**Kick-off memo: marine barometer with hygrometer and thermometer**

Yacht owners want to follow the weather from the cabin without drawing on the boat's batteries. We will offer a wall-mounted barometer that also shows humidity and temperature, as a companion to our ship's clock. Plan for 3,000 a year.

**Mounting.** It shares the clock's drilling template: a 150 mm flange held by three 3 mm wall screws, 120 degrees apart on a 136 mm circle, one at the top. It may stand no further off the bulkhead than the clock, 52 mm. Mass is at most 450 g.

**Reading.**
- Pressure from 975 to 1045 hPa, in 1 hPa steps that can be read from 1 m.
- Within 2 hPa after a light tap, in cabins from 5 to 35 °C.
- Relative humidity over its full range, and temperature from -20 to 50 °C.
- The owner can mark a reading from the front and see hours later how far the pressure has moved.

**Setting.** Before hanging it, the owner corrects all three readings with a screwdriver. Pressure must shift by at least 60 hPa each way, for boats on lakes up to about 500 m.

**Duty.** Salt air, spray on the front, engine vibration, and no power of any kind. Someone will steady himself on it in a seaway: allow for a 50 N push on whatever stands out at the front.

**Making.** We are a small instrument works with turning, milling, grinding, sheet-metal, pressing and assembly shops. Regular suppliers cover castings, forgings, mouldings, extrusions, springs, glass, printing, heat treatment, plating and catalogue parts.

The designer's answer:

## What the dial has to show

With no power, the air itself must move the hands. I draw the pressure scale from 970 to 1050 hPa. Humidity and temperature get two subdials of 33 mm below the centre. They leave about 230 degrees for the pressure scale, so I use 2.7 degrees per hPa, 216 in all. The 1 hPa ticks start 33.6 mm from the centre, where they are 1.6 mm apart. From 1 m that is over 5 arc minutes, and the eye parts about one.

## A capsule that carries the atmosphere

A sealed capsule 50 mm across, of two corrugated phosphor bronze diaphragms, senses the pressure. Its effective area is π/3 × (23.5² + 23.5 × 8.75 + 8.75²) = 874 mm². Against the 938 hPa between outside and inside, that makes 82 N.

Stiffer diaphragms could bear this alone. But 80 hPa is only 7 N, and I want about 0.24 mm of stroke from it, so the whole capsule must have a stiffness near 30 N/mm. A coil spring inside gives 13 of that and the foil 17. Without the spring the foil would sink 82 / 17 = 4.8 mm, and the capsule is 3 mm thick. The spring, of 1.5 mm wire, is 15.3 mm long free and 9 mm fitted: 6.3 × 12.9 = 81 N. I estimate 250 MPa in the 0.15 mm foil, still to be tested.

A 9 mm spring doesn't fit in a 3 mm capsule. Seated on a flat rear stud it would push everything forward by 7.3 mm, and the product would stand 54 mm off the wall. So the rear stud is a well that reaches back through the base plate.

## Keeping heat out of the reading

Spring steel loses about 0.027 % of its stiffness per kelvin: 938 × 0.00027 = 0.25 hPa/K. At 15 K from the setting temperature that alone is 3.8 hPa, nearly twice the allowance. I leave 75 hPa of dry air in the capsule. Its push grows by 75 / 293 = 0.26 hPa/K and cancels the drift.

## From 0.24 mm to 216 degrees

One lever pulling a cord off a drum of 0.9 mm effective radius would need a ratio of 14.3. To fit within 57 mm of the centre, its pivot would have to stand 4.3 mm from the capsule's axis, on top of the capsule. I use two stages: a main lever of 75.5 / 28.5 = 2.65, then a rocker with arms of 13.5 and 2.5 mm. Together they turn the needle 911 degrees per millimetre.

A toothed sector and pinion could replace the cord. At a 0.9 mm pitch radius, a tooth error of 0.02 mm turns the needle 1.3 degrees, or half a hPa. A 0.1 mm aramid cord runs smoothly. A phosphor bronze hairspring keeps it taut and holds the linkage's play to one side. The cord's clamp slides 2 mm each way along the rocker, which sets the span by 15 %.

## Setting zero without disturbing it

The capsule stands on a springy bronze yoke, fixed at one end; a screw moves the other. A screw that pushed the yoke up would read wrongly under the screwdriver, as the yoke gives 1 mm for about 2 N. So the yoke is preloaded away from the plate and the screw draws it in. The screwdriver then only seats the screw's head. At the screw the yoke moves 0.74 mm each way, and the capsule 0.35 mm, worth about 115 hPa.

The brass plate rests on the plastic back cup at three seats close round this screw, so that the plastic, which swells with heat, spans none of the linkage.

## Humidity and temperature

Each subdial has a bought spiral in an aluminium cup: bimetal for temperature, foil faced with salted paper for humidity. The inner end turns the hand. Cup and bush turn together in the dial against a spring washer, so a screwdriver through the back resets the hand. Air enters behind the flange, which stands 1.5 mm off the wall on the cup's feet, and passes six 5 mm vents.

## Marking a reading through the window

A brass knob and pointer turn as one through a hole in the acrylic window. Felt on each face, squeezed from 1.5 to 1.2 mm, holds the setting. A 50 N push bends the 3 mm window by about 1.15 mm (2.48 × 50 × 59.8² / (16π × 7,700)). The rivet ends of pointer and needle are 1.8 mm apart. A 2 mm window would bend 3.9 mm and press the pointer onto the needle.

## Processes for 3,000 a year

The case is one piece of 0.6 mm brass, nickel and chrome plated. Spinning needs one mandrel, where drawing needs a set of press tools. It asks for one thickness, inside radii of at least 1.2 mm and a shape that only widens toward the flange. The case weighs about 130 g; 1 mm sheet would add 90 g and use up the mass allowance. Stress relief guards the brass against season cracking.

The back cup is moulded in ABS, with walls of about 2 mm, 1 degree of draft and every hole along the pull, so the tool needs no slides. The small hands are moulded in polyamide. Window, dial, needle, pointer, levers, bridges, plate and yoke are laser-cut, so a change needs no new die; plate and yoke are then bent. The dial's scales are engraved in the same setting. Diaphragms are pressed. Studs, arbors, bushes, knob, collet and spindle are turned; those whose ends are spread are of ductile C260 brass.

Screws, nuts, pins, rivets, standoffs, spring washers, cord and both spirals are bought.

## Order of assembly

1. Solder the studs to the diaphragms, and yoke and exhaust tube to the studs, at 300 °C. Enclose the spring, solder the rims at 220 °C, pump, and pinch off the tube.
2. Rivet the yoke to the plate. Fit zero screw, lever, rocker and link.
3. Add pillars, bridges and spindle. Wind the hairspring, clamp the cord and check the span.
4. Screw the movement into the back cup. Lay on the finished dial and press on the needle.
5. Rivet knob and pointer together through the window, with a felt on each face. Load gasket, window and spacer ring into the case from behind, then the back cup, and screw it to the lugs soldered under the flange.
6. Set the three zeros.

## Check against the brief

- **Mounting:** met; 150 mm flange, three 3.3 mm holes on 136 mm.
- **Depth, 52 mm:** met; 46.9 mm from feet to knob.
- **Mass, 450 g:** estimated at 365 g, to be weighed.
- **Pressure range and steps:** the scale covers 970 to 1050 hPa with ticks 1.6 mm apart, but its figures are still to be added; stroke and reading from 1 m are to be tested.
- **Within 2 hPa, 5 to 35 °C:** to be tested. Friction may hide about 0.7 hPa until the tap.
- **Humidity and temperature:** scales of 0 to 100 % and -30 to 60 °C, also still without figures; they rest on the bought spirals' ratings, to be tested.
- **Marking:** met; the pointer turns all the way round, 1.8 mm clear at rest.
- **Setting:** met by geometry; 115 hPa each way, and all three adjusters are reached from behind.
- **50 N push:** the window sees about 26 MPa at its hole, where acrylic breaks near 70. The felt may then give 0.65 mm before pointer and needle touch; to be tested.
- **Salt, spray, vibration:** to be tested. The foam gasket is squeezed by 30 %, but felt is only a barrier to spray. The plate overhangs its seats by 70 mm; its threads are locked with lacquer.
- **No power:** met.

Three trade-offs remain. A deep ocean low takes the needle below 970 hPa and off the scale; spare cord lets it run on. Near 850 hPa, as in air freight, the rocker should meet the cup's wall, and I expect the linkage to spring back, which needs a test. The hygrometer breathes only from behind the flange, so it will follow the cabin slowly.

design.py (build123d, millimetres) builds the pieces and their assembly, and ends with product, the parts list, where each made piece names the folder of its shop programs. Its other words: bodies: what moves as one, the first standing still; joins: how the copies of a body hold; joints: a tree, each at 0 in the pose drawn; stops: copies that meet at the end of a range; loops: pins that close a linkage; couples: gears, screws, belts and cables; followers: pushed along until they touch; springs: their two ends; cables: drawn only; order: each copy with the way it comes from, and how far; show: about six seconds of the product at work; stands: false if it is held, hung or bolted down; mounted: what a wall, door or bench holds; along: threaded on before the wire is fixed; yearly: how many are made in a year; spec: the ratings, loads, sizes and flows of such a product. Part 1 of 2:

FILE: design.py
"""Marine aneroid barometer with hygrometer and thermometer, in a chrome-plated brass case."""
import math

from build123d import *


# Pieces lie as the dial is read: x to the right, y up, z out from the bulkhead. Bearings run clockwise from twelve o'clock.

# Case
CASE_T = 0.6
FLANGE_R, FLANGE_EDGE_Z, FLANGE_ROOT_Z = 75, 6, 7
COLLAR_R, COLLAR_Z, DRUM_R, DRUM_Z = 64, 14, 62, 16
RIM_Z, OPENING_R, LIP_Z = 43, 52.5, 41
MOUNT_R, MOUNT_D, MOUNT_HOLES = 68, 3.3, 3  # for 3 mm wall screws, evenly spaced from twelve o'clock
CASE_LINE = [(OPENING_R, LIP_Z), (OPENING_R, RIM_Z), (DRUM_R, RIM_Z), (DRUM_R, DRUM_Z), (COLLAR_R, COLLAR_Z),
             (COLLAR_R, FLANGE_ROOT_Z), (FLANGE_R, FLANGE_EDGE_Z), (FLANGE_R, 0)]
CASE_RADII = [1.8, 3, 2, 2, 2.2, 3]
LUG_R, LUG_D, LUG_BEARINGS = 69, 6, (60, 180, 300)  # tapped lugs under the flange take the back cup's screws
GASKET_R, GASKET_W, GASKET_T = 58.5, 3.5, 2  # foam under the rim, squeezed by 30 %, presses window, ring and dial home

# Window and set pointer
WINDOW_R, WINDOW_T, WINDOW_HOLE = 60.9, 3, 3.25
FELT_D, FELT_T, FELT_FITTED = 7, 1.5, 1.2  # a squeezed washer on each face of the window holds the setting
KNOB_D, KNOB_H, KNOB_CONE, KNOB_TEETH, KNURL_DEPTH = 8.5, 2.4, 0.8, 30, 0.3
STEM_D, STEM_L, TENON_D = 3, WINDOW_T + 2 * FELT_FITTED, 2
SPREAD_D, SPREAD_H = 2.8, 0.4  # a tenon's end as riveted
CUT_PLAY = 0.15  # of a laser-cut or punched hole round its tenon
TENON_HOLE = TENON_D + CUT_PLAY
POINTER_L, POINTER_W = 37.5, 0.7
POINTER_HUB, HAND_T = 6, 0.3
WINDOW_Z, KNOB_Z = LIP_Z - WINDOW_T, LIP_Z + FELT_FITTED

# Dial
DIAL_Z, DIAL_HOLE = 30, 4.5
DIAL_R, DIAL_T = 61.2, 0.8
DIAL_BACK = DIAL_Z - DIAL_T
KEY_R, KEY_W, KEY_L, KEY_PLAY = 59.3, 4, 1.2, 0.25  # a key on the back cup keeps the dial upright
RING_R, RING_T, RING_GAP, RING_H = 61.3, 1.5, 1, WINDOW_Z - DIAL_Z  # spacer ring, open by a degree
LINE_W, LINE_DEPTH, WEDGE_W = 0.3, 0.2, 1.1
HPA_LOW, HPA_TOP, HPA_HIGH, DEG_PER_HPA = 970, 1010, 1050, 2.7
MMHG_MARKS, HPA_PER_MMHG = range(730, 781, 10), 1.333
INNER_R, MIDDLE_R, OUTER_R = 31.7, 37.2, 44
TICK_FOOT, TICK_TIP, INNER_WEDGE_TIP, OUTER_WEDGE_TIP, MMHG_TIP = 33.6, 35.3, 36, 39, 30
SUB_X, SUB_Y, SUB_R, SUB_TICK_FOOT, SUB_TICK_TIP = 20, -29, 16.7, 15.7, 14.7
SUBDIALS = HYGRO, THERMO = (-SUB_X, SUB_Y), (SUB_X, SUB_Y)
HUMIDITY_BEARINGS = [-135, -102, -72, -42, -14, 14, 42, 67, 92, 114, 135]  # 0, 10 ... 100 %
DEG_PER_K = 3
CELSIUS_BEARINGS = [5 * DEG_PER_K * k for k in range(-9, 10)]  # -30, -25 ... 60 C

# Hands, and the bearings at which they stand
NEEDLE_AT, POINTER_AT, HYGRO_AT, THERMO_AT = -9.5, 141.5, 41, 6.5
NEEDLE_Z, NEEDLE_HUB = 33.6, 4.5
NEEDLE_EDGE = [(0.25, 40), (0.3, 29.5), (0.6, 27), (1.4, 24.2), (0.4, 24.6), (0.6, 0), (0.85, -20)]
CRESCENT_Y, CRESCENT_R, BITE_Y, BITE_R = -22.2, 2.9, -24.3, 2
COLLET_D, COLLET_L, COLLET_BORE, COLLET_PILOT = 3.5, 6.9, 0.55, 0.4
PIPE_D, PIPE_L, PIPE_SLIT, SLIT_L = 1.4, 5.9, 0.4, 3.5  # the slit pipe springs onto the spindle until its tip bottoms
SMALL_Z, SMALL_L, SMALL_W, SMALL_T = 31.2, 14.2, 0.6, 0.7
SMALL_HUB_D, SMALL_HUB_H, SMALL_BOSS_D, SMALL_BOSS_H, SMALL_BORE = 4.6, 1.3, 3.4, 1.8, 1
LEAD_IN, END_PLAY = 0.1, 0.1  # of spindle and arbors
ARBOR_TIP_D, ARBOR_TEETH, ARBOR_KNURL = 1.1, 10, 0.1  # a knurl bites into each small hand

# Subdial movements
BUSH_HEAD_D, BUSH_HEAD_H = 4.8, 1
BUSH_D, BUSH_BORE, BUSH_TENON_D, BUSH_SPREAD_D = 3, 1.6, 2.4, 3.4
CUP_R, CUP_H, CUP_T, CUP_CORNER, CUP_SLOT_W = 10, 6.5, 0.5, 2, 0.6
WASHER_D, WASHER_BORE, WASHER_T, WASHER_FREE, WASHER_GAP = 7, 3.2, 0.15, 1, 0.7  # its 9 N make each cup turn stiffly
BAR_W, BAR_T, BAR_SLOT_L, BAR_SLOT_W = 4, 1, 5, 1  # a screwdriver in this bar turns the cup and resets the hand
ARBOR_D, ARBOR_HEAD_D, ARBOR_HEAD_H, ARBOR_SLOT_W, ARBOR_SLOT_H = 1.5, 4, 3.7, 0.4, 2.7
# 190 mm of bimetal with a specific deflection of 21e-6/K turn the hand by 3 degrees a kelvin
COIL_T, COIL_W, COIL_PITCH, COIL_TURNS, COIL_FOLD = 0.15, 2.5, 0.9, 6, 25  # the tail lies 25 degrees along the cup
SPIRAL_R, KINK = 2.6, 0.5  # first turn of coils and hairspring, and the radius at their tabs
BUSH_GRIP, BUSH_HOLE, CUP_HOLE = DIAL_T + WASHER_GAP + CUP_T, BUSH_D + CUT_PLAY, BUSH_TENON_D + CUT_PLAY
CUP_Z = DIAL_BACK - WASHER_GAP
ARBOR_Z = DIAL_Z - BUSH_GRIP - SPREAD_H - END_PLAY
COIL_Z = ARBOR_Z - ARBOR_HEAD_H + ARBOR_SLOT_H - COIL_W
CUP_SLOT_Y, CUP_SLOT_Z = -2 * KINK, COIL_Z + COIL_W - CUP_Z

# Back cup
WALL, DRAFT, BACK_R, LEDGE_R = 2, 1, 61.2, 59.1
BRIM_R, BRIM_T = 73, 2.5
FOOT_D, FOOT_BORE, FOOT_Z = 8, 3.5, -1.5  # the wall screws clamp the flange on feet, which leave a gap for the air
VENT_R, VENT_D, VENTS = 45, 5, 6
# The movement's seats lie close round the zero screw, so that the plastic, which swells with heat, spans none of the linkage
SEATS, SEAT_D, POCKET_D = [(-10, 17), (10, 17), (0, 38)], 10, 6
ZERO_Y, DRIVER_HOLE = 28.5, 6  # a screwdriver reaches the zero screw and both coil cups

# Frame of the movement
PLATE_Z, PLATE_T, PLATE_BEND, PLATE_R, PLATE_W, EAR_W, EAR_X = 5, 2, 1.6, 23, 12, 7, 8
SCREW_D, SCREW_PITCH, SCREW_HOLE, SCREW_L, LONG_SCREW_L = 2.5, 0.45, 2.7, 4, 5  # ISO 7045 M2.5 in the pillars
TAP_D, TAP_PITCH, TAP_HOLE, ZERO_L = 2, 0.4, 2.4, 6  # M2 for every thread in plate, yoke and lugs
CLAMP_D, CLAMP_L = 1.6, 3  # M1.6 for the cord's clamp
PAN_HEADS = {CLAMP_D: (3.2, 1.3), TAP_D: (4, 1.6), SCREW_D: (5, 2.1)}  # ISO 7045
PILLAR_X, PILLAR_AF, PILLAR_L, SPACER_L, SPACER_STUD, SPACER_DEPTH = 30, 5, 12, 5, 6, 3.5
BRIDGE_W, BRIDGE_T, FIT_PLAY = 8, 1, 0.05  # the play of every drilled hole round its pin, pivot or seat
PILLARS, PLATE_TOP = [(-PILLAR_X, 0), (PILLAR_X, 0)], PLATE_Z + PLATE_T
LOWER_Z = PLATE_TOP + PILLAR_L
UPPER_Z = LOWER_Z + BRIDGE_T + SPACER_L

# Yoke: the zero screw draws it toward the plate, so that a screwdriver's push only seats the screw's head
YOKE_T, YOKE_RISE, YOKE_BEND, YOKE_ANGLE, YOKE_PRELOAD = 1.2, 0.8, 2.4, 15, 1.5
YOKE_HEEL, YOKE_ROOT, YOKE_TIP, YOKE_R, YOKE_PIVOT = -43, -32, 32.5, 16, -25
NECK_Y, NECK_L, NECK_W = -30, 10, 4
RIVETS, RIVET_D, RIVET_HOLE = [(-3, -39), (3, -39)], 2, 2.1
YOKE_Z = PLATE_TOP + YOKE_RISE
ZERO_TRAVEL = YOKE_RISE * (ZERO_Y - YOKE_PIVOT) / (YOKE_TIP - YOKE_PIVOT)  # until the yoke meets the plate, or the stop nut

# Capsule: the main spring inside it bears the air's load of 80 N, so that the diaphragms keep the shape they are pressed in
# Together they give 0.23 mm for 80 hPa, and the foil bears 250 MPa, half of its yield
CAPSULE_R, CAPSULE_HALF, FOIL_T = 25, 1.5, 0.15
WAVES, WAVE_R, WAVE_PITCH, WAVE_DEPTH, WAVE_BEND = 2, 9.5, 5.6, 0.6, 3
SPRING_D, SPRING_WIRE, SPRING_COILS, SPRING_FREE, SPRING_L = 12.5, 1.5, 3, 15.3, 9  # 12.9 N/mm
STUD_D, STUD_T, PILOT_D, PILOT_H, CAP_T = 17.5, 0.5, 15, 1.3, 0.6  # the studs' flanges lie inside the capsule
WELL_D, WELL_BORE, WELL_HOLE, SPIGOT_D, SPIGOT_H = 14.5, 13, 16.5, 9.2, 1.2  # these seat the spring's ends
FORK_D, FORK_H, FORK_SLOT_W, FORK_SLOT_H, PIN_D, PIN_H = 4, 5, 1.5, 4.1, 1, 3.3  # ISO 2338 cross pin
# The capsule is pumped through this tube to 75 hPa of dry air, whose push makes up for the spring's softening with heat
TUBE_R, TUBE_AT, TUBE_D, TUBE_WALL, TUBE_L, PINCH_W, PINCH_L = 3.3, 45, 1.5, 0.25, 4, 2, 2.2
CAPSULE_Z = YOKE_Z + YOKE_T + PILOT_H + CAPSULE_HALF - FOIL_T
WELL_Z, FORK_Z = CAPSULE_Z - CAPSULE_HALF + FOIL_T, CAPSULE_Z + CAPSULE_HALF - FOIL_T
SPRING_Z = FORK_Z - STUD_T - SPRING_L

# Linkage
LEVER_Y, LINK_Y, ROCKER_Z, SHORT_ARM, LONG_ARM, ARM_BOW = 28.5, -47, 10, 2.5, 13.5, 3
LEVER_T, BOSS_R, EYE_R, PIN_SLOT_L, PIN_SLOT_W = 1, 2.1, 1.2, 2.4, 1.2
SPAN_TRAVEL, SPAN_SLOT_W, SPAN_W = 4, 1.8, 3.8  # the cord's clamp slides here to set the span by 15 % each way
AXLE_D, AXLE_L, AXLE_SEAT, AXLE_BORE, AXLE_BORE_L = 3, 15, 1.95, 0.6, 1
PIVOT_L, POINT_D, POINT_L, PIVOT_PLAY = 6, 0.2, 0.9, 0.02  # ISO 4027 M2 cone points, set and locked in the plate's ears
LINK_D, LINK_BEND, LINK_LEG, LINK_HOOK, LINK_TAIL = 0.6, 0.9, 1.3, 45, 0.8
SPINDLE_D, TIP_D, TIP_L, HUB_D, WINDING_D, WINDING_L = 0.6, 0.5, 3, 3, 1.7, 1.6
CORD_D, CORD_HOLE, CORD_QUARTERS, CORD_RISE = 0.1, 0.4, 6, 0.5  # quarter turns on the drum, and their width
HAIR_T, HAIR_W, HAIR_Z, HAIR_TURNS, HAIR_HOLE, HAIR_PRELOAD = 0.05, 0.2, 21.3, 5, 0.4, 540
POST, POST_D, POST_L = (8, -KINK), 2, 8  # ISO 2338 pin that holds the hairspring's end and lines up both bridges
LEVER_Z, ROCKER_Y, CORD_Z, CORD_R = FORK_Z + PIN_H, LINK_Y - SHORT_ARM, ROCKER_Z + LONG_ARM, (WINDING_D + CORD_D) / 2
SPINDLE_TOP, LINK_L = NEEDLE_Z - COLLET_L + SLIT_L, LEVER_Z - ROCKER_Z
PIVOTS, SIDES = [(LEVER_Y, LEVER_Z), (ROCKER_Y, ROCKER_Z)], (-1, 1)
# The needle turns 911 degrees for a millimetre of the capsule
DEG_PER_MM = math.degrees((LEVER_Y - LINK_Y) / LEVER_Y * LONG_ARM / SHORT_ARM / CORD_R)

UP = (Align.CENTER, Align.CENTER, Align.MIN)
DOWN = (Align.CENTER, Align.CENTER, Align.MAX)


def polar(radius, bearing, centre=(0, 0)):
    return centre[0] + radius * math.sin(math.radians(bearing)), centre[1] + radius * math.cos(math.radians(bearing))


def pressure_bearing(hpa):
    return (hpa - HPA_TOP) * DEG_PER_HPA


def scales():
    """Each group of ticks: its name, centre, ticks (bearing, radius of foot and of tip, width of foot), and where it repeats."""
    decade = [(k * DEG_PER_HPA, TICK_FOOT, TICK_TIP, LINE_W) for k in range(10) if k % 5]
    decade += [(0, INNER_R, MIDDLE_R, LINE_W), (5 * DEG_PER_HPA, INNER_R, INNER_WEDGE_TIP, WEDGE_W),
               (5 * DEG_PER_HPA, OUTER_R, OUTER_WEDGE_TIP, WEDGE_W)]
    long, short = (SUB_R, SUB_TICK_TIP, LINE_W), (SUB_TICK_FOOT, SUB_TICK_TIP, LINE_W)
    tens = zip(HUMIDITY_BEARINGS, HUMIDITY_BEARINGS[1:])
    return [
        ("ten hPa", (0, 0), decade, [pressure_bearing(hpa) for hpa in range(HPA_LOW, HPA_HIGH, 10)]),
        ("ends of the scale", (0, 0), [(0, INNER_R, OUTER_R, LINE_W)], [pressure_bearing(HPA_LOW), pressure_bearing(HPA_HIGH)]),
        ("mmHg marks", (0, 0), [(0, INNER_R, MMHG_TIP, WEDGE_W)], [pressure_bearing(mm * HPA_PER_MMHG) for mm in MMHG_MARKS]),
        ("humidity, tens", HYGRO, [(0, *long)], HUMIDITY_BEARINGS),
        ("humidity, twos", HYGRO, [(0, *short)], [a + (b - a) * k / 5 for a, b in tens for k in range(1, 5)]),
        ("temperature, fives", THERMO, [(0, *long)], CELSIUS_BEARINGS),
        ("temperature, ones", THERMO, [(k * DEG_PER_K, *short) for k in range(1, 5)], CELSIUS_BEARINGS[:-1]),
    ]


def scale_arc(radius):
    return CenterArc((0, 0), radius, 90 - pressure_bearing(HPA_HIGH), (HPA_HIGH - HPA_LOW) * DEG_PER_HPA)


def sheet_section(points, radii, thickness):
    """The section of a formed sheet; the metal lies to the right of the line."""
    with BuildSketch() as section:
        with BuildLine():
            FilletPolyline(points, radius=radii)
            offset(amount=thickness, side=Side.RIGHT)
        make_face()
    return section.sketch


def wire_path(start, heading, moves):
    """Moves of a wire: (length,) runs straight, (angle, radius) bends."""
    with BuildLine() as path:
        for move in moves:
            if len(move) == 1:
                leg = Line(start, Vector(start) + Vector(heading) * move[0])
            else:
                leg = JernArc(start, heading, move[1], move[0])
            start, heading = leg @ 1, leg % 1
    return path.wire()


def spiral(hub_d, pitch, turns):
    """A tab through the hub, then half turns that widen clockwise."""
    return [(hub_d / 2 + SPIRAL_R - KINK,), (-90, KINK), *[(-180, SPIRAL_R + k * pitch / 2) for k in range(2 * turns)]]


def make_spiral(hub_d, moves, thickness, width):
    path = wire_path((-hub_d / 2, 0), (1, 0), moves)
    with BuildPart() as strip:
        with BuildSketch(Plane.YZ.offset(-hub_d / 2)):
            Rectangle(thickness, width)
        sweep(path=path)
    return strip.part


def make_ring(d, bore, height):
    with BuildPart() as ring:
        Cylinder(d / 2, height, align=UP)
        Hole(bore / 2)
    return ring.part


def make_case():
    with BuildPart() as case:
        with BuildSketch(Plane.XZ):
            add(sheet_section(CASE_LINE, CASE_RADII, CASE_T))
        revolve()
        with PolarLocations(MOUNT_R, MOUNT_HOLES, start_angle=90):
            Hole(MOUNT_D / 2)
    return case.part


def under_flange(radius):
    """The sloping underside of the case's flange, for a piece that stands at this radius."""
    root, edge = Vector(COLLAR_R - radius, 0, FLANGE_ROOT_Z), Vector(FLANGE_R - radius, 0, FLANGE_EDGE_Z)
    return Plane(root, z_dir=(edge - root).cross(Vector(0, 1, 0))).offset(-CASE_T)


def make_lug():
    with BuildPart() as lug:
        with BuildSketch(Plane.XY.offset(BRIM_T)):
            Circle(LUG_D / 2)
        extrude(amount=FLANGE_ROOT_Z - BRIM_T)
        Hole(TAP_D / 2)
        split(bisect_by=under_flange(LUG_R), keep=Keep.BOTTOM)
    return lug.part


def make_gasket():
    return make_ring(2 * GASKET_R, 2 * (GASKET_R - GASKET_W), GASKET_T)


def make_window():
    return make_ring(2 * WINDOW_R, WINDOW_HOLE, WINDOW_T)


def make_felt_washer():
    return make_ring(FELT_D, STEM_D, FELT_T)


def make_knob():
    with BuildPart() as knob:
        Cylinder(KNOB_D / 2, KNOB_H, align=UP)
        with Locations((0, 0, KNOB_H)):
            Cone(KNOB_D / 2, 0, KNOB_CONE, align=UP)
        with BuildSketch(), PolarLocations(KNOB_D / 2, KNOB_TEETH):
            RegularPolygon(KNURL_DEPTH, 4)
        extrude(amount=KNOB_H + KNOB_CONE, mode=Mode.SUBTRACT)
        Cylinder(STEM_D / 2, STEM_L, align=DOWN)
        Cylinder(TENON_D / 2, STEM_L + HAND_T, align=DOWN)
        with Locations((0, 0, -STEM_L - HAND_T)):
            Cylinder(SPREAD_D / 2, SPREAD_H, align=DOWN)
    return knob.part


def make_pointer():
    with BuildPart() as pointer:
        with BuildSketch():
            Circle(POINTER_HUB / 2)
            with Locations((0, POINTER_L / 2)):
                SlotOverall(POINTER_L, POINTER_W, rotation=90)
            Circle(TENON_HOLE / 2, mode=Mode.SUBTRACT)
        extrude(amount=HAND_T)
    return pointer.part


def make_spacer_ring():
    with BuildPart() as ring:
        with BuildSketch(Plane.XZ), Locations((RING_R, 0)):
            Rectangle(RING_T, RING_H, align=(Align.MAX, Align.MIN))
        revolve(revolution_arc=360 - RING_GAP)
    return ring.part


def dial_outline():
    with BuildSketch() as outline:
        Circle(DIAL_R)
        Circle(DIAL_HOLE / 2, mode=Mode.SUBTRACT)
        with Locations(HYGRO, THERMO):
            Circle(BUSH_HOLE / 2, mode=Mode.SUBTRACT)
        with Locations((0, KEY_R - KEY_PLAY)):
            Rectangle(KEY_W + 2 * KEY_PLAY, KEY_W, align=(Align.CENTER, Align.MIN), mode=Mode.SUBTRACT)
    return outline.face()


def make_dial():
    with BuildPart() as dial:
        extrude(dial_outline(), DIAL_T)
        with BuildSketch(Plane.XY.offset(DIAL_T)):
            with Locations(HYGRO, THERMO):
                Circle(SUB_R + LINE_W / 2)
                Circle(SUB_R - LINE_W / 2, mode=Mode.SUBTRACT)
            for radius in INNER_R, MIDDLE_R, OUTER_R:
                with BuildLine() as arc:
                    add(scale_arc(radius))
                SlotArc(arc.wire(), LINE_W)
            for _, centre, ticks, bearings in scales():
                for turn, foot, tip, width in ticks:
                    corners = [(-width / 2, foot), (width / 2, foot), (LINE_W / 2, tip), (-LINE_W / 2, tip)]
                    with Locations([Location(centre, -bearing - turn) for bearing in bearings]):
                        Polygon(corners if tip > foot else corners[::-1], align=None)
        extrude(amount=-LINE_DEPTH, mode=Mode.SUBTRACT)
    return dial.part


def make_needle():
    with BuildPart() as needle:
        with BuildSketch():
            Polygon(*[(-x, y) for x, y in NEEDLE_EDGE], *NEEDLE_EDGE[::-1], align=None)
            Circle(NEEDLE_HUB / 2)
            Circle(TENON_HOLE / 2, mode=Mode.SUBTRACT)
            with Locations((0, CRESCENT_Y)):
                Circle(CRESCENT_R)
            with Locations((0, BITE_Y)):
                Circle(BITE_R, mode=Mode.SUBTRACT)
        extrude(amount=HAND_T)
    return needle.part


def make_collet():
    with BuildPart() as collet:
        Cylinder(COLLET_D / 2, COLLET_L - PIPE_L, align=DOWN)
        Cylinder(PIPE_D / 2, COLLET_L, align=DOWN)
        Cylinder(TENON_D / 2, HAND_T, align=UP)
        with Locations((0, 0, HAND_T)):
            Cylinder(SPREAD_D / 2, SPREAD_H, align=UP)
        with Locations(Location((0, 0, -COLLET_L), (180, 0, 0))):
            CounterBoreHole(COLLET_PILOT / 2, COLLET_BORE / 2, SLIT_L, SLIT_L + COLLET_BORE)
            Box(PIPE_D, PIPE_SLIT, SLIT_L, align=DOWN, mode=Mode.SUBTRACT)
    return collet.part


def make_small_hand():
    with BuildPart() as hand:
        for d, height in (SMALL_HUB_D, SMALL_HUB_H), (SMALL_BOSS_D, SMALL_BOSS_H):
            Cylinder(d / 2, height, align=UP)
            fillet(hand.edges().sort_by(Axis.Z)[-1], 0.3)
        with BuildSketch(), Locations((0, SMALL_L / 2)):
            SlotOverall(SMALL_L, SMALL_W, rotation=90)
        extrude(amount=SMALL_T)
        Hole(SMALL_BORE / 2)
    return hand.part


def make_bush():
    with BuildPart() as bush:
        Cylinder(BUSH_HEAD_D / 2, BUSH_HEAD_H, align=UP)
        Cylinder(BUSH_D / 2, BUSH_GRIP - CUP_T, align=DOWN)
        Cylinder(BUSH_TENON_D / 2, BUSH_GRIP, align=DOWN)
        with Locations((0, 0, -BUSH_GRIP)):
            Cylinder(BUSH_SPREAD_D / 2, SPREAD_H, align=DOWN)
        Hole(BUSH_BORE / 2)
    return bush.part


def make_coil_cup():
    with BuildPart() as cup:
        with BuildSketch(Plane.XZ):
            add(sheet_section([(0, 0), (CUP_R, 0), (CUP_R, -CUP_H)], CUP_CORNER, CUP_T))
        revolve()
        Hole(CUP_HOLE / 2)
        with Locations((CUP_R, CUP_SLOT_Y, CUP_SLOT_Z)):
            Box(4 * CUP_T, CUP_SLOT_W, CUP_H, align=DOWN, mode=Mode.SUBTRACT)
        with Locations((0, 0, -CUP_H)):
            Box(BAR_W + CUT_PLAY, 2 * CUP_R, BAR_T + CUT_PLAY, align=UP, mode=Mode.SUBTRACT)
    return cup.part

def make_spring_washer():
    with BuildPart() as washer:
        with BuildSketch(Plane.XZ):
            with BuildLine():
                SagittaArc((-WASHER_D / 2, 0), (WASHER_D / 2, 0), WASHER_FREE - WASHER_T)
                offset(amount=WASHER_T, side=Side.LEFT)
            make_face()
        extrude(amount=WASHER_D, both=True)
        Cylinder(WASHER_D / 2, WASHER_D, mode=Mode.INTERSECT)
        Hole(WASHER_BORE / 2)
    return washer.part


def make_setting_bar():
    """It lies in two notches of the coil cup's rim."""
    with BuildPart() as bar:
        with BuildSketch():
            Rectangle(BAR_W, 2 * (CUP_R + CUP_T))
            SlotOverall(BAR_SLOT_L, BAR_SLOT_W, rotation=90, mode=Mode.SUBTRACT)
        extrude(amount=BAR_T)
    return bar.part


def make_coil_arbor():
    with BuildPart() as arbor:
        Cylinder(ARBOR_HEAD_D / 2, ARBOR_HEAD_H, align=DOWN)
        Cylinder(ARBOR_D / 2, SMALL_Z - ARBOR_Z, align=UP)
        Cylinder(ARBOR_TIP_D / 2, SMALL_Z + SMALL_BOSS_H - ARBOR_Z, align=UP)
        chamfer(arbor.edges().sort_by(Axis.Z)[-1], LEAD_IN)
        with BuildSketch(Plane.XY.offset(SMALL_Z - ARBOR_Z)), PolarLocations(ARBOR_TIP_D / 2, ARBOR_TEETH):
            RegularPolygon(ARBOR_KNURL, 4)
        extrude(amount=SMALL_BOSS_H, mode=Mode.SUBTRACT)
        with Locations((0, 0, -ARBOR_HEAD_H)):
            Box(ARBOR_HEAD_D, ARBOR_SLOT_W, ARBOR_SLOT_H, align=UP, mode=Mode.SUBTRACT)
    return arbor.part


def make_coil():
    """Its tab lies in the arbor's slot; its tail passes through the cup's slot and is folded onto the wall."""
    tail = CUP_R + COIL_T - SPIRAL_R - COIL_TURNS * COIL_PITCH - 2 * KINK
    moves = [*spiral(ARBOR_HEAD_D, COIL_PITCH, COIL_TURNS), (90, KINK), (tail,), (90, KINK), (KINK,), (COIL_FOLD, CUP_R + COIL_T)]
    return make_spiral(ARBOR_HEAD_D, moves, COIL_T, COIL_W)


def make_foot():
    """One of the back cup's feet, which reaches from the bulkhead to the case's flange."""
    with BuildPart() as foot:
        for height in FLANGE_ROOT_Z, FOOT_Z:
            with BuildSketch():
                Circle(FOOT_D / 2)
            extrude(amount=height, taper=DRAFT)
        split(bisect_by=under_flange(MOUNT_R), keep=Keep.BOTTOM)
    return foot.part


def make_back_cup():
    lean, foot, lugs = math.tan(math.radians(DRAFT)), make_foot(), [polar(LUG_R, bearing) for bearing in LUG_BEARINGS]
    with BuildPart() as cup:
        with BuildSketch(Plane.XZ):
            with BuildLine():
                FilletPolyline((0, 0), (BRIM_R, 0), (BRIM_R - lean * BRIM_T, BRIM_T), (BACK_R, BRIM_T),
                               (BACK_R - lean * (DIAL_BACK - BRIM_T), DIAL_BACK), (LEDGE_R, DIAL_BACK),
                               (LEDGE_R - lean * (DIAL_BACK - WALL), WALL), (0, WALL), radius=[0, 0, 0, 1, 0, 0, 1, 0], close=True)
            make_face()
        revolve()
        with BuildSketch(Plane.XY.offset(WALL)), Locations(SEATS):
            Circle(SEAT_D / 2)
        extrude(amount=PLATE_Z - WALL, taper=DRAFT)
        floor = cup.faces().filter_by(Plane.XY).group_by(Axis.Z)[1][0]
        fillet([edge for root in floor.inner_wires() for edge in root.edges()], WALL / 4)
        with BuildSketch(), Locations(SEATS):
            Circle(POCKET_D / 2)
        extrude(amount=PLATE_Z - WALL, taper=DRAFT, mode=Mode.SUBTRACT)
        fillet(cup.edges(Select.LAST).group_by(Axis.Z)[-1], WALL / 4)
        with Locations((0, KEY_R + KEY_L / 2, DIAL_BACK)):
            Box(KEY_W, KEY_L, DIAL_T - END_PLAY, align=UP)
        with PolarLocations(MOUNT_R, MOUNT_HOLES, start_angle=90):
            add(foot)
            Hole(FOOT_BORE / 2)
        roots = cup.edges().filter_by(GeomType.CIRCLE).filter_by_position(Axis.Z, 0, BRIM_T)
        fillet([edge for edge in roots if abs(edge.radius - FOOT_D / 2) < 0.1], WALL / 4)
        with Locations(lugs):
            Cylinder(POCKET_D / 2, BRIM_T - WALL, align=UP, mode=Mode.SUBTRACT)
        with Locations(*SEATS, *lugs):
            Hole(TAP_HOLE / 2)
        with PolarLocations(VENT_R, VENTS):
            Hole(VENT_D / 2)
        with Locations((0, ZERO_Y), *SUBDIALS):
            Hole(DRIVER_HOLE / 2)
    return cup.part


def make_base_plate():
    """A disc and a cross, with a pair of ears bent up at each end of its spine."""
    with BuildPart() as plate:
        with BuildSketch():
            Circle(PLATE_R)
            SlotCenterPoint((0, 0), SEATS[-1], PLATE_W)
            with Locations((0, (LEVER_Y + ROCKER_Y) / 2)):
                Rectangle(PLATE_W, LEVER_Y - ROCKER_Y + EAR_W)
            SlotCenterToCenter(2 * PILLAR_X, PLATE_W)
        extrude(amount=PLATE_T)
        for y, z in PIVOTS:
            x, top = EAR_X + PLATE_T, z - PLATE_Z + EAR_W / 2
            with BuildSketch(Plane.XZ.offset(-y)):
                add(sheet_section([(x, top), (x, 0), (-x, 0), (-x, top)], PLATE_BEND + PLATE_T, PLATE_T))
            extrude(amount=EAR_W / 2, both=True)
            with Locations(Plane.YZ), Locations((y, z - PLATE_Z)):
                Hole(TAP_D / 2)
        for places, d in (SEATS, TAP_D), ((0, ZERO_Y), TAP_HOLE), ((0, 0), WELL_HOLE), (RIVETS, RIVET_HOLE), (PILLARS, SCREW_HOLE):
            with Locations(places):
                Hole(d / 2)
    return plate.part


def yoke_outline(stretch=0):
    """In the flat, the neck is longer by stretch."""
    with BuildSketch() as outline:
        with Locations((0, YOKE_HEEL)):
            Rectangle(PLATE_W, YOKE_TIP + stretch - YOKE_HEEL, align=(Align.CENTER, Align.MIN))
        with Locations([(side * (PLATE_W + NECK_W) / 2, NECK_Y + stretch / 2) for side in SIDES]):
            RectangleRounded(PLATE_W, NECK_L + stretch, YOKE_T, mode=Mode.SUBTRACT)
        with Locations((0, stretch)):
            Circle(YOKE_R)
            Circle((WELL_D + CUT_PLAY) / 2, mode=Mode.SUBTRACT)
        with Locations(RIVETS):
            Circle(RIVET_HOLE / 2, mode=Mode.SUBTRACT)
    return outline.face()


def make_yoke():
    """It carries the capsule and springs in its neck, which is bent YOKE_PRELOAD degrees further up than it lies."""
    ramp = YOKE_RISE / math.tan(math.radians(YOKE_ANGLE))
    line = [(YOKE_TIP, YOKE_RISE), (YOKE_ROOT + ramp, YOKE_RISE), (YOKE_ROOT, 0), (YOKE_HEEL, 0)]
    with BuildPart() as yoke:
        with BuildSketch(Plane.YZ):
            add(sheet_section(line, [YOKE_BEND, YOKE_BEND + YOKE_T], YOKE_T))
        extrude(amount=YOKE_R + 1, both=True)
        extrude(yoke_outline(), YOKE_RISE + YOKE_T, mode=Mode.INTERSECT)
        with Locations((0, ZERO_Y)):
            Hole(TAP_D / 2)
    return yoke.part


def diaphragm_section():
    waves = [(WAVE_R + k * WAVE_PITCH / 2, CAPSULE_HALF - WAVE_DEPTH * (k % 2)) for k in range(2 * WAVES + 1)]
    line = [(0, CAPSULE_HALF), *waves, (waves[-1][0] + WAVE_PITCH / 2, FOIL_T), (CAPSULE_R, FOIL_T)]
    return sheet_section(line, WAVE_BEND, FOIL_T)


def make_diaphragm():
    with BuildPart() as diaphragm:
        with BuildSketch(Plane.XZ):
            add(diaphragm_section())
        revolve()
        Hole((PILOT_D + CUT_PLAY) / 2)
    return diaphragm.part


def make_main_spring():
    return make_ring(SPRING_D, SPRING_D - 2 * SPRING_WIRE, SPRING_L)


def make_rear_stud():
    """A well for the main spring; its shoulder stands on the yoke."""
    with BuildPart() as stud:
        Cylinder(STUD_D / 2, STUD_T, align=UP)
        Cylinder(PILOT_D / 2, PILOT_H, align=DOWN)
        Cylinder(WELL_D / 2, WELL_Z - SPRING_Z + CAP_T, align=DOWN)
        with Locations((0, 0, STUD_T)):
            Hole(WELL_BORE / 2, WELL_Z + STUD_T - SPRING_Z)
    return stud.part


def make_front_stud():
    """A cap for the main spring, with a fork for the main lever and holes for the cross pin and the exhaust tube."""
    with BuildPart() as stud:
        Cylinder(SPIGOT_D / 2, STUD_T + SPIGOT_H, align=DOWN)
        Cylinder(STUD_D / 2, STUD_T, align=DOWN)
        Cylinder(PILOT_D / 2, CAP_T, align=UP)
        Cylinder(FORK_D / 2, FORK_H, align=UP)
        with Locations((0, 0, FORK_H)):
            Box(FORK_SLOT_W, FORK_D, FORK_SLOT_H, align=DOWN, mode=Mode.SUBTRACT)
        with Locations(Plane.YZ), Locations((0, PIN_H)):
            Hole((PIN_D + FIT_PLAY) / 2)
        with Locations(polar(TUBE_R, TUBE_AT)):
            Hole((TUBE_D + FIT_PLAY) / 2)
    return stud.part


def make_exhaust_tube():
    """Its end is pinched off cold once the capsule is pumped."""
    with BuildPart() as tube:
        Cylinder(TUBE_D / 2, TUBE_L, align=DOWN)
        Sphere(TUBE_D / 2)
        with BuildSketch():
            SlotOverall(PINCH_W, 2 * TUBE_WALL, rotation=90)
        extrude(amount=PINCH_L)
        Cylinder(TUBE_D / 2 - TUBE_WALL, TUBE_L, align=DOWN, mode=Mode.SUBTRACT)
        Sphere(TUBE_D / 2 - TUBE_WALL, mode=Mode.SUBTRACT)
    return tube.part


def make_lever():
    """The front flank of its slot lies on the capsule's cross pin, and its far end works the link."""
    eye = LINK_Y - LEVER_Y
    edge = [(0, BOSS_R), (-LEVER_Y, BOSS_R), (eye, EYE_R)]
    with BuildPart() as lever:
        with BuildSketch():
            Polygon(*edge, *[(x, -y) for x, y in edge[::-1]], align=None)
            Circle(BOSS_R)
            with Locations((eye, 0)):
                Circle(EYE_R)
            with Locations((-LEVER_Y, (PIN_D - PIN_SLOT_W) / 2)):
                SlotOverall(PIN_SLOT_L, PIN_SLOT_W, mode=Mode.SUBTRACT)
        extrude(amount=LEVER_T)
        Hole((AXLE_SEAT + FIT_PLAY) / 2)
        with Locations((eye, 0)):
            Hole((LINK_D + FIT_PLAY) / 2)
    return lever.part


def make_rocker():
    """A bell crank: the link works its short arm; its long arm, bowed round the lever's end, pulls the cord."""
    eye = (SHORT_ARM, 0)
    with BuildPart() as rocker:
        with BuildSketch():
            Circle(BOSS_R)
            SlotCenterPoint((SHORT_ARM / 2, 0), eye, 2 * EYE_R)
            with BuildLine() as arm:
                SagittaArc((0, 0), (0, LONG_ARM - SPAN_TRAVEL / 2), ARM_BOW)
            SlotArc(arm.wire(), 2 * EYE_R)
            with Locations((0, LONG_ARM)):
                SlotCenterToCenter(SPAN_TRAVEL, SPAN_W, rotation=90)
                SlotCenterToCenter(SPAN_TRAVEL, SPAN_SLOT_W, rotation=90, mode=Mode.SUBTRACT)
        extrude(amount=LEVER_T)
        Hole((AXLE_SEAT + FIT_PLAY) / 2)
        with Locations(eye):
            Hole((LINK_D + FIT_PLAY) / 2)
    return rocker.part


def make_axle():
    """Lever or rocker is soldered against the shoulder; the pivot screws' points run in its ends."""
    with BuildPart() as axle:
        Cylinder(AXLE_SEAT / 2, AXLE_L)
        with Locations((0, 0, -AXLE_L / 2)):
            Cylinder(AXLE_D / 2, (AXLE_L - LEVER_T) / 2, align=UP)
        with Locations(Pos(Z=AXLE_L / 2), Location((0, 0, -AXLE_L / 2), (180, 0, 0))):
            Hole(AXLE_BORE / 2, AXLE_BORE_L)
    return axle.part


def make_link(leg=((LINK_LEG,), (LINK_HOOK, LINK_BEND), (LINK_TAIL,))):
    """A staple: its straight legs slide into the eyes, and their tails are then bent over."""
    path = wire_path((LINK_LEG / 2 + LINK_BEND, 0), (0, 1), [(LINK_L / 2 - LINK_BEND,), (90, LINK_BEND), *leg])
    with BuildPart() as link:
        with BuildSketch(Plane(path @ 0, z_dir=path % 0)):
            Circle(LINK_D / 2)
        sweep(path=path)
        mirror(about=Plane.XZ)
    return link.part


def make_bridge():
    with BuildPart() as bridge:
        with BuildSketch():
            SlotCenterToCenter(2 * PILLAR_X, BRIDGE_W)
        extrude(amount=BRIDGE_T)
        for places, d in ((0, 0), SPINDLE_D + FIT_PLAY), (POST, POST_D + FIT_PLAY), (PILLARS, SCREW_HOLE):
            with Locations(places):
                Hole(d / 2)
    return bridge.part


SPINDLE_HOLES = [(CORD_Z - CORD_RISE, CORD_HOLE), (HAIR_Z, HAIR_HOLE)]


def make_spindle():
    """Its shoulders lie between the bridges; the cord winds in its hub's groove; its taper lets the collet grip at the mouth."""
    with BuildPart() as spindle:
        with Locations((0, 0, BRIDGE_T + END_PLAY)):
            Cylinder(HUB_D / 2, SPACER_L - 2 * END_PLAY, align=UP)
        Cylinder(SPINDLE_D / 2, SPINDLE_TOP - TIP_L - LOWER_Z, align=UP)
        with Locations((0, 0, SPINDLE_TOP - LOWER_Z)):
            Cone(SPINDLE_D / 2, TIP_D / 2, TIP_L, align=DOWN)
        with Locations((0, 0, CORD_Z - LOWER_Z)):
            Cylinder(HUB_D / 2, WINDING_L, mode=Mode.SUBTRACT)
            Cylinder(WINDING_D / 2, WINDING_L)
        for z, d in SPINDLE_HOLES:
            with Locations(Plane.YZ), Locations((0, z - LOWER_Z)):
                Hole(d / 2)
    return spindle.part


HAIR_HOOK = POST_D / 2 + HAIR_T
HAIR_MOVES = [*spiral(HUB_D, (POST[0] - HAIR_HOOK - SPIRAL_R) / HAIR_TURNS, HAIR_TURNS), (180, HAIR_HOOK)]


def make_hairspring():
    """Wound HAIR_PRELOAD degrees tighter than it lies free, it urges the needle clockwise and keeps the cord taut."""
    return make_spiral(HUB_D, HAIR_MOVES, HAIR_T, HAIR_W)


def make_pan_screw(d, length):
    head_d, head_h = PAN_HEADS[d]
    with BuildPart() as screw:
        Cylinder(head_d / 2, head_h, align=UP)
        fillet(screw.edges().sort_by(Axis.Z)[-1], head_h / 2)
        Cylinder(d / 2, length, align=DOWN)
        with Locations((0, 0, head_h)), PolarLocations(0, 2, angular_range=180):
            Box(d, d / 4, head_h / 2, align=DOWN, mode=Mode.SUBTRACT)
    return screw.part


def make_pivot_screw(key=0.9, socket=1.5):
    with BuildPart() as screw:
        Cylinder(TAP_D / 2, PIVOT_L - POINT_L, align=UP)
        Cone(POINT_D / 2, TAP_D / 2, POINT_L, align=DOWN)
        with BuildSketch(Plane.XY.offset(PIVOT_L - POINT_L)):
            RegularPolygon(key / 2, 6, major_radius=False)
        extrude(amount=-socket, mode=Mode.SUBTRACT)
    return screw.part


def make_nut(d, across_flats, height):
    with BuildPart() as nut:
        with BuildSketch():
            RegularPolygon(across_flats / 2, 6, major_radius=False)
        extrude(amount=height)
        Hole(d / 2)
    return nut.part


def make_standoff(length, depth, stud=0):
    with BuildPart() as standoff:
        with BuildSketch():
            RegularPolygon(PILLAR_AF / 2, 6, major_radius=False, rotation=30)
        extrude(amount=length)
        with Locations((0, 0, length)):
            Hole(SCREW_D / 2, depth)
        if stud:
            Cylinder(SCREW_D / 2, stud, align=DOWN)
    return standoff.part


def make_rivet(head_d=3.5, head_h=1.2):
    with BuildPart() as rivet:
        Cylinder(RIVET_D / 2, PLATE_T + YOKE_T, align=DOWN)
        with Locations(Pos(), Location((0, 0, -PLATE_T - YOKE_T), (180, 0, 0))):
            Cylinder(head_d / 2, head_h, align=UP)
        fillet([rivet.edges().sort_by(Axis.Z)[end] for end in (0, -1)], 0.9 * head_h)
    return rivet.part


def make_dowel(d, length):
    with BuildPart() as dowel:
        Cylinder(d / 2, length, align=UP)
        chamfer(dowel.edges().filter_by(GeomType.CIRCLE), d / 10)
    return dowel.part


ON_WALL = Location((0, 0, FLANGE_R), (90, 0, 0))
FLIP, ON_EDGE = Rot(180, 0, 0), Plane.YZ.location


def place(x=0, y=0, z=0, bearing=0):
    return ON_WALL * Location((x, y, z), -bearing)


def point(x=0, y=0, z=0):
    return list(place(x, y, z).position)


if __name__ == "__main__":
    felt, hand, bush, cup = make_felt_washer(), make_small_hand(), make_bush(), make_coil_cup()
    arbor, coil, diaphragm, axle, bridge = make_coil_arbor(), make_coil(), make_diaphragm(), make_axle(), make_bridge()
    pillar, spacer = make_standoff(PILLAR_L, PILLAR_L), make_standoff(SPACER_L, SPACER_DEPTH, SPACER_STUD)
    screw, long_screw = make_pan_screw(SCREW_D, SCREW_L), make_pan_screw(SCREW_D, LONG_SCREW_L)
    plate_screw, case_screw, lug = make_pan_screw(TAP_D, SCREW_L), make_pan_screw(TAP_D, LONG_SCREW_L), make_lug()
    rivet, pivot, nut = make_rivet(), make_pivot_screw(), make_nut(TAP_D, 4, 1.6)
    washer, bar = make_spring_washer(), make_setting_bar()
    clamp = place(0, ROCKER_Y, CORD_Z) * ON_EDGE
    ears = [place(0, y, z) * Rot(0, 90 * side, 0) for y, z in PIVOTS for side in SIDES]
    assembly = Compound(children=[
        place() * make_case(),  # Case-1
        *[place(*polar(LUG_R, turn), 0, turn - 90) * lug for turn in LUG_BEARINGS],  # Case lug
        place(z=RIM_Z - CASE_T - GASKET_T) * make_gasket(),  # Window gasket-1
        place(z=WINDOW_Z) * make_window(),  # Window-1
        place(z=KNOB_Z) * make_knob(),  # Set knob-1
        *[place(z=z - FELT_T / 2) * felt for z in (LIP_Z + FELT_FITTED / 2, WINDOW_Z - FELT_FITTED / 2)],  # Friction washer
        place(z=KNOB_Z - STEM_L - HAND_T, bearing=POINTER_AT) * make_pointer(),  # Set pointer-1
        place(z=DIAL_Z, bearing=90) * make_spacer_ring(),  # Spacer ring-1
        place(z=DIAL_BACK) * make_dial(),  # Dial-1
        place(z=NEEDLE_Z, bearing=NEEDLE_AT) * make_needle(),  # Needle-1
        place(z=NEEDLE_Z) * make_collet(),  # Needle collet-1
        place(*HYGRO, SMALL_Z, HYGRO_AT) * hand,  # Small hand-1
        place(*THERMO, SMALL_Z, THERMO_AT) * hand,  # Small hand-2
        *[place(*sub, DIAL_Z) * bush for sub in SUBDIALS],  # Bush
        *[place(*sub, CUP_Z, 90) * cup for sub in SUBDIALS],  # Coil cup
        *[place(*sub, CUP_Z - (WASHER_FREE - WASHER_GAP) / 2) * washer for sub in SUBDIALS],  # Spring washer
        *[place(*sub, CUP_Z - CUP_H, 90) * bar for sub in SUBDIALS],  # Setting bar
        *[place(*sub, ARBOR_Z, 90) * arbor for sub in SUBDIALS],  # Coil arbor
        place(*HYGRO, COIL_Z + COIL_W / 2, 90) * coil,  # Hygrometer coil-1
        place(*THERMO, COIL_Z + COIL_W / 2, 90) * coil,  # Thermometer coil-1

        place() * make_back_cup(),  # Back cup-1
        *[place(*polar(LUG_R, turn), BRIM_T - WALL) * FLIP * case_screw for turn in LUG_BEARINGS],  # Case screw
        place(z=PLATE_Z) * make_base_plate(),  # Base plate-1
        *[place(*seat, PLATE_Z - WALL) * FLIP * plate_screw for seat in SEATS],  # Movement screw
        place(z=PLATE_TOP) * make_yoke(),  # Yoke-1
        *[place(*spot, PLATE_TOP + YOKE_T) * rivet for spot in RIVETS],  # Yoke rivet
        place(0, ZERO_Y, PLATE_Z) * FLIP * make_pan_screw(TAP_D, ZERO_L),  # Zero screw-1
        place(0, ZERO_Y, YOKE_Z + YOKE_T + ZERO_TRAVEL) * make_nut(TAP_D, 4, 1),  # Stop nut-1
        place(z=WELL_Z) * make_rear_stud(),  # Rear stud-1
        place(z=SPRING_Z) * make_main_spring(),  # Main spring-1
        place(z=CAPSULE_Z) * FLIP * diaphragm,  # Diaphragm-1
        place(z=CAPSULE_Z) * diaphragm,  # Diaphragm-2
        place(z=FORK_Z) * make_front_stud(),  # Front stud-1
        place(*polar(TUBE_R, TUBE_AT), FORK_Z - STUD_T - SPIGOT_H + TUBE_L) * make_exhaust_tube(),  # Exhaust tube-1
        place(-FORK_D / 2, 0, LEVER_Z) * ON_EDGE * make_dowel(PIN_D, FORK_D),  # Cross pin-1
        place(-LEVER_T / 2, LEVER_Y, LEVER_Z) * ON_EDGE * make_lever(),  # Main lever-1
        place(-LEVER_T / 2, ROCKER_Y, ROCKER_Z) * ON_EDGE * make_rocker(),  # Rocker-1
        clamp * Pos(Z=-LEVER_T / 2) * FLIP * make_pan_screw(CLAMP_D, CLAMP_L),  # Clamp screw-1
        clamp * Pos(Z=LEVER_T / 2) * make_nut(CLAMP_D, 3.2, 1.3),  # Clamp nut-1
        *[place(0, y, z) * ON_EDGE * axle for y, z in PIVOTS],  # Axle
        *[ear * Pos(Z=(AXLE_L + TAP_D - AXLE_BORE) / 2 + PIVOT_PLAY) * pivot for ear in ears],  # Pivot screw
        *[ear * Pos(Z=EAR_X + PLATE_T) * nut for ear in ears],  # Lock nut
        place(0, LINK_Y, ROCKER_Z + LINK_L / 2) * Rot(90, 0, 0) * make_link(),  # Link-1
        *[place(*spot, PLATE_TOP) * pillar for spot in PILLARS],  # Pillar
        *[place(*spot, PLATE_Z) * FLIP * long_screw for spot in PILLARS],  # Pillar screw
        *[place(z=z) * bridge for z in (LOWER_Z, UPPER_Z)],  # Bridge
        *[place(*spot, LOWER_Z + BRIDGE_T) * spacer for spot in PILLARS],  # Bridge spacer
        *[place(*spot, UPPER_Z + BRIDGE_T) * screw for spot in PILLARS],  # Bridge screw
        place(z=LOWER_Z) * make_spindle(),  # Spindle-1
        place(z=HAIR_Z) * make_hairspring(),  # Hairspring-1
        place(*POST, LOWER_Z) * make_dowel(POST_D, POST_L),  # Hairspring post-1
    ])


def made(folder, material, finish, **more):
    return {"folder": folder, "material": material, "finish": finish, **more}


def bought(name, finish="stainless steel", **more):
    return {"bought": name, "finish": finish, **more}


def thread(male, d, pitch, start, end):
    return {"male": male, "d": d, "pitch": pitch, "from": [0, 0, start], "to": [0, 0, end]}


def joint(name, kind, on, at, axis, **more):
    return {"name": name, "type": kind, "on": on, "moves": name, "at": at, "axis": axis, **more}


def put(*copies, way, travel=20):
    return {"put": list(copies), "from": way, "travel": travel}


FRONT, BACK = [0, -1, 0], [0, 1, 0]  # about BACK, a hand turns clockwise
LEFT, RIGHT, ABOVE, BELOW = [-1, 0, 0], [1, 0, 0], [0, 0, 1], [0, 0, -1]
NEEDLE_RANGE = [pressure_bearing(hpa) - NEEDLE_AT for hpa in (HPA_LOW, HPA_HIGH)]
SENSORS = [(1, "Hygrometer coil-1", "humidity", HYGRO), (2, "Thermometer coil-1", "temperature", THERMO)]
ZERO_TURN = 360 * ZERO_TRAVEL / TAP_PITCH
LUGS, CASE_SCREWS = ([f"{piece}-{n}" for n in (1, 2, 3)] for piece in ("Case lug", "Case screw"))
FALL, RISE = -0.09, 0.1

product = {
    "name": "Marine barometer with hygrometer and thermometer",
    "yearly": 3000,
    "pieces": {
        "Case": made("case", "brass C260", "chrome"),
        "Case lug": made("lug", "brass C360", "chrome"),
        "Window gasket": made("gasket", "foam", "black rubber"),  # closed-cell EPDM
        "Window": made("window", "acrylic", "clear"),
        "Set knob": made("knob", "brass C260", "brass", set=True),
        "Friction washer": made("felt_washer", "felt", "grey felt"),
        "Set pointer": made("pointer", "brass C260", "brass"),
        "Spacer ring": made("spacer_ring", "aluminium 5052-H32", "aluminium"),
        "Dial": made("dial", "aluminium 5052-H32", "white paint"),
        "Needle": made("needle", "aluminium 5052-H32", "black paint"),
        "Needle collet": made("collet", "brass C260", "brass", set=True),
        "Small hand": made("small_hand", "PA6", "black plastic"),
        "Bush": made("bush", "brass C260", "nickel", set=True),
        "Coil cup": made("coil_cup", "aluminium 5052-H32", "aluminium"),
        "Setting bar": made("setting_bar", "aluminium 5052-H32", "aluminium"),
        "Coil arbor": made("coil_arbor", "brass C360", "brass"),
        "Back cup": made("back_cup", "ABS", "black plastic"),
        "Base plate": made("base_plate", "brass C260", "brass"),
        "Yoke": made("yoke", "phosphor bronze", "bronze"),
        "Rear stud": made("rear_stud", "brass C360", "brass"),
        "Front stud": made("front_stud", "brass C360", "brass"),
        "Diaphragm": made("diaphragm", "phosphor bronze", "bronze", flexible=True),
        "Main spring": made("main_spring", "spring steel", "steel"),
        "Exhaust tube": made("exhaust_tube", "copper", "copper", set=True),
        "Main lever": made("lever", "brass C260", "brass"),
        "Rocker": made("rocker", "brass C260", "brass"),
        "Axle": made("axle", "brass C360", "brass"),
        "Link": made("link", "stainless steel 304", "stainless steel", set=True),
        "Bridge": made("bridge", "brass C260", "brass"),
        "Spindle": made("spindle", "stainless steel 303", "stainless steel"),
        "Hairspring": made("hairspring", "phosphor bronze", "bronze", flexible=True),
        "Hygrometer coil": bought("hygrometer spiral 16 x 2.5, foil faced with salted paper, 270 degrees for 0 to 100 %", "copper",
                                  material="phosphor bronze", grams=0.4, flexible=True),
        "Thermometer coil": bought("bimetal spiral 16 x 2.5 x 0.15, 3 degrees a kelvin", "steel",
                                   material="spring steel", grams=0.6, flexible=True),
        "Spring washer": bought("curved spring washer 3.2 x 7 x 0.15, 1 high, 9 N at 0.7", material="stainless steel 304",
                                grams=0.04, flexible=True),
        "Cross pin": bought("ISO2338 1x4"),
        "Hairspring post": bought("ISO2338 2x8"),
        "Yoke rivet": bought("RIVET 2x3.2", "brass"),
        "Zero screw": bought("ISO7045 M2x6"),
        "Stop nut": bought("ISO4035 M2"),
        "Clamp screw": bought("ISO7045 M1.6x3"),
        "Clamp nut": bought("ISO4032 M1.6"),
        "Case screw": bought("ISO7045 M2x5"),
        "Movement screw": bought("ISO7045 M2x4"),
        "Bridge screw": bought("ISO7045 M2.5x4"),
        "Pillar screw": bought("ISO7045 M2.5x5"),
        "Lock nut": bought("ISO4032 M2"),
        "Pivot screw": bought("cone point set screw ISO 4027 M2 x 6, A2", material="stainless steel 304", grams=0.1,
                              threads=[thread(True, TAP_D, TAP_PITCH, PIVOT_L - POINT_L, 0)]),
        "Pillar": bought("hexagon standoff M2.5 x 12, female-female, 5 across flats, brass", "brass", material="brass", grams=1.8,
                         threads=[thread(False, SCREW_D, SCREW_PITCH, end, PILLAR_L / 2) for end in (0, PILLAR_L)]),
        "Bridge spacer": bought("male-female hexagon standoff M2.5 x 5 + 6, 5 across flats, brass", "brass", material="brass", grams=1,
                                threads=[thread(True, SCREW_D, SCREW_PITCH, 0, -SPACER_STUD),
                                         thread(False, SCREW_D, SCREW_PITCH, SPACER_L, SPACER_L - SPACER_DEPTH)]),
    },
    "bodies": {
        "frame": ["Case-1"],
        "zero": ["Zero screw-1", "Stop nut-1"],
        "yoke": ["Yoke-1", "Rear stud-1", "Diaphragm-1"],
        "pressure": ["Diaphragm-2", "Front stud-1", "Exhaust tube-1", "Cross pin-1"],
        "lever": ["Main lever-1", "Axle-1"],
        "link": ["Link-1"],
        "rocker": ["Rocker-1", "Axle-2", "Clamp screw-1", "Clamp nut-1"],
        "needle": ["Spindle-1", "Needle collet-1", "Needle-1"],
        "pointer": ["Set knob-1", "Set pointer-1"],
        **{f"{body} zero": [f"Bush-{n}", f"Spring washer-{n}", f"Coil cup-{n}", f"Setting bar-{n}", coil]
           for n, coil, body, _ in SENSORS},
        **{body: [f"Coil arbor-{n}", f"Small hand-{n}"] for n, _, body, _ in SENSORS},
    },
    "joins": [
        *[[lug, "Case-1", "solder"] for lug in LUGS],  # before plating
        ["Window gasket-1", "Case-1", "glue"],  # self-adhesive
        ["Set knob-1", "Set pointer-1", "stake"],
        ["Needle collet-1", "Needle-1", "stake"],
        ["Needle collet-1", "Spindle-1", "press"],  # the slit pipe grips by its spring
        ["Hairspring post-1", "Bridge-1", "glue"],
        ["Hairspring-1", "Hairspring post-1", "glue"],
        # The studs take a solder that melts at 300 C, the rim one at 220 C; no heat follows the pumping
        ["Rear stud-1", "Yoke-1", "solder"],
        ["Rear stud-1", "Diaphragm-1", "solder"],
        ["Diaphragm-1", "Diaphragm-2", "solder"],
        ["Front stud-1", "Diaphragm-2", "solder"],
        ["Exhaust tube-1", "Front stud-1", "solder"],
        ["Cross pin-1", "Front stud-1", "glue"],
        ["Main lever-1", "Axle-1", "solder"],
        ["Rocker-1", "Axle-2", "solder"],
        *[[f"Bush-{n}", f"Coil cup-{n}", "stake"] for n, *_ in SENSORS],
        *[[f"Setting bar-{n}", f"Coil cup-{n}", "glue"] for n, *_ in SENSORS],
        *[[f"Small hand-{n}", f"Coil arbor-{n}", "press"] for n, *_ in SENSORS],
        *[[coil, f"Coil cup-{n}", "glue"] for n, coil, *_ in SENSORS],
        # The movement's threads are locked with lacquer against the boat's shaking
        ["Stop nut-1", "Zero screw-1", "glue"],
        ["Clamp nut-1", "Clamp screw-1", "glue"],
        *[[f"Movement screw-{n}", "Base plate-1", "glue"] for n in (1, 2, 3)],
        *[[f"Pivot screw-{n}", "Base plate-1", "glue"] for n in (1, 2, 3, 4)],
        *[[f"{male}-{n}", f"{female}-{n}", "glue"] for n in (1, 2)
          for male, female in (("Pillar screw", "Pillar"), ("Bridge spacer", "Pillar"), ("Bridge screw", "Bridge spacer"))],
    ],
    "joints": [
        # The yoke bends mostly in its neck, and lifts the capsule as a hinge there would
        joint("yoke", "hinge", "frame", point(0, YOKE_PIVOT, YOKE_Z), RIGHT, range=[-0.85, 0.85], flexes="Yoke-1"),
        joint("zero", "screw", "yoke", point(0, ZERO_Y, YOKE_Z), FRONT, pitch=TAP_PITCH, range=[-ZERO_TURN, ZERO_TURN],
              holds_by=["Zero screw-1", "Yoke-1"]),  # 115 hPa each way, or 1000 m of height
        joint("pressure", "slide", "yoke", point(z=FORK_Z), BACK, range=[turn / DEG_PER_MM for turn in NEEDLE_RANGE],
              flexes="Diaphragm-2", holds_by="load"),  # each diaphragm gives half of this stroke
        joint("lever", "hinge", "frame", point(0, LEVER_Y, LEVER_Z), RIGHT, range=[-0.8, 0.8], holds_by="load"),
        joint("link", "hinge", "lever", point(0, LINK_Y, LEVER_Z), RIGHT),
        joint("rocker", "hinge", "frame", point(0, ROCKER_Y, ROCKER_Z), LEFT, range=[-23, 23], holds_by="load"),
        joint("needle", "hinge", "frame", point(z=HAIR_Z), BACK, range=[-345, 345], holds_by="load"),
        joint("pointer", "hinge", "frame", point(z=LIP_Z), BACK, holds_by=["Friction washer-1", "Set knob-1"]),
        *[joint(f"{body} zero", "hinge", "frame", point(*centre, DIAL_BACK), BACK, holds_by=[f"Spring washer-{n}", "Dial-1"])
          for n, _, body, centre in SENSORS],
        joint("humidity", "hinge", "humidity zero", point(*HYGRO, DIAL_Z), BACK, holds_by="load",
              range=[HUMIDITY_BEARINGS[end] - HYGRO_AT for end in (0, -1)]),
        joint("temperature", "hinge", "temperature zero", point(*THERMO, DIAL_Z), BACK, holds_by="load",
              range=[CELSIUS_BEARINGS[end] - THERMO_AT for end in (0, -1)]),
    ],
    "stops": [{"joint": "zero", "at": ZERO_TURN, "between": ["Yoke-1", "Base plate-1"]},
              {"joint": "zero", "at": -ZERO_TURN, "between": ["Stop nut-1", "Yoke-1"]}],
    "followers": [{"joint": "yoke", "between": ["Zero screw-1", "Base plate-1"], "toward": 1}],
    "loops": [
        {"between": ["lever", "pressure"], "type": "slot", "at": point(z=LEVER_Z), "axis": RIGHT, "along": ABOVE},
        {"between": ["link", "rocker"], "at": point(0, LINK_Y, ROCKER_Z), "axis": RIGHT},
    ],
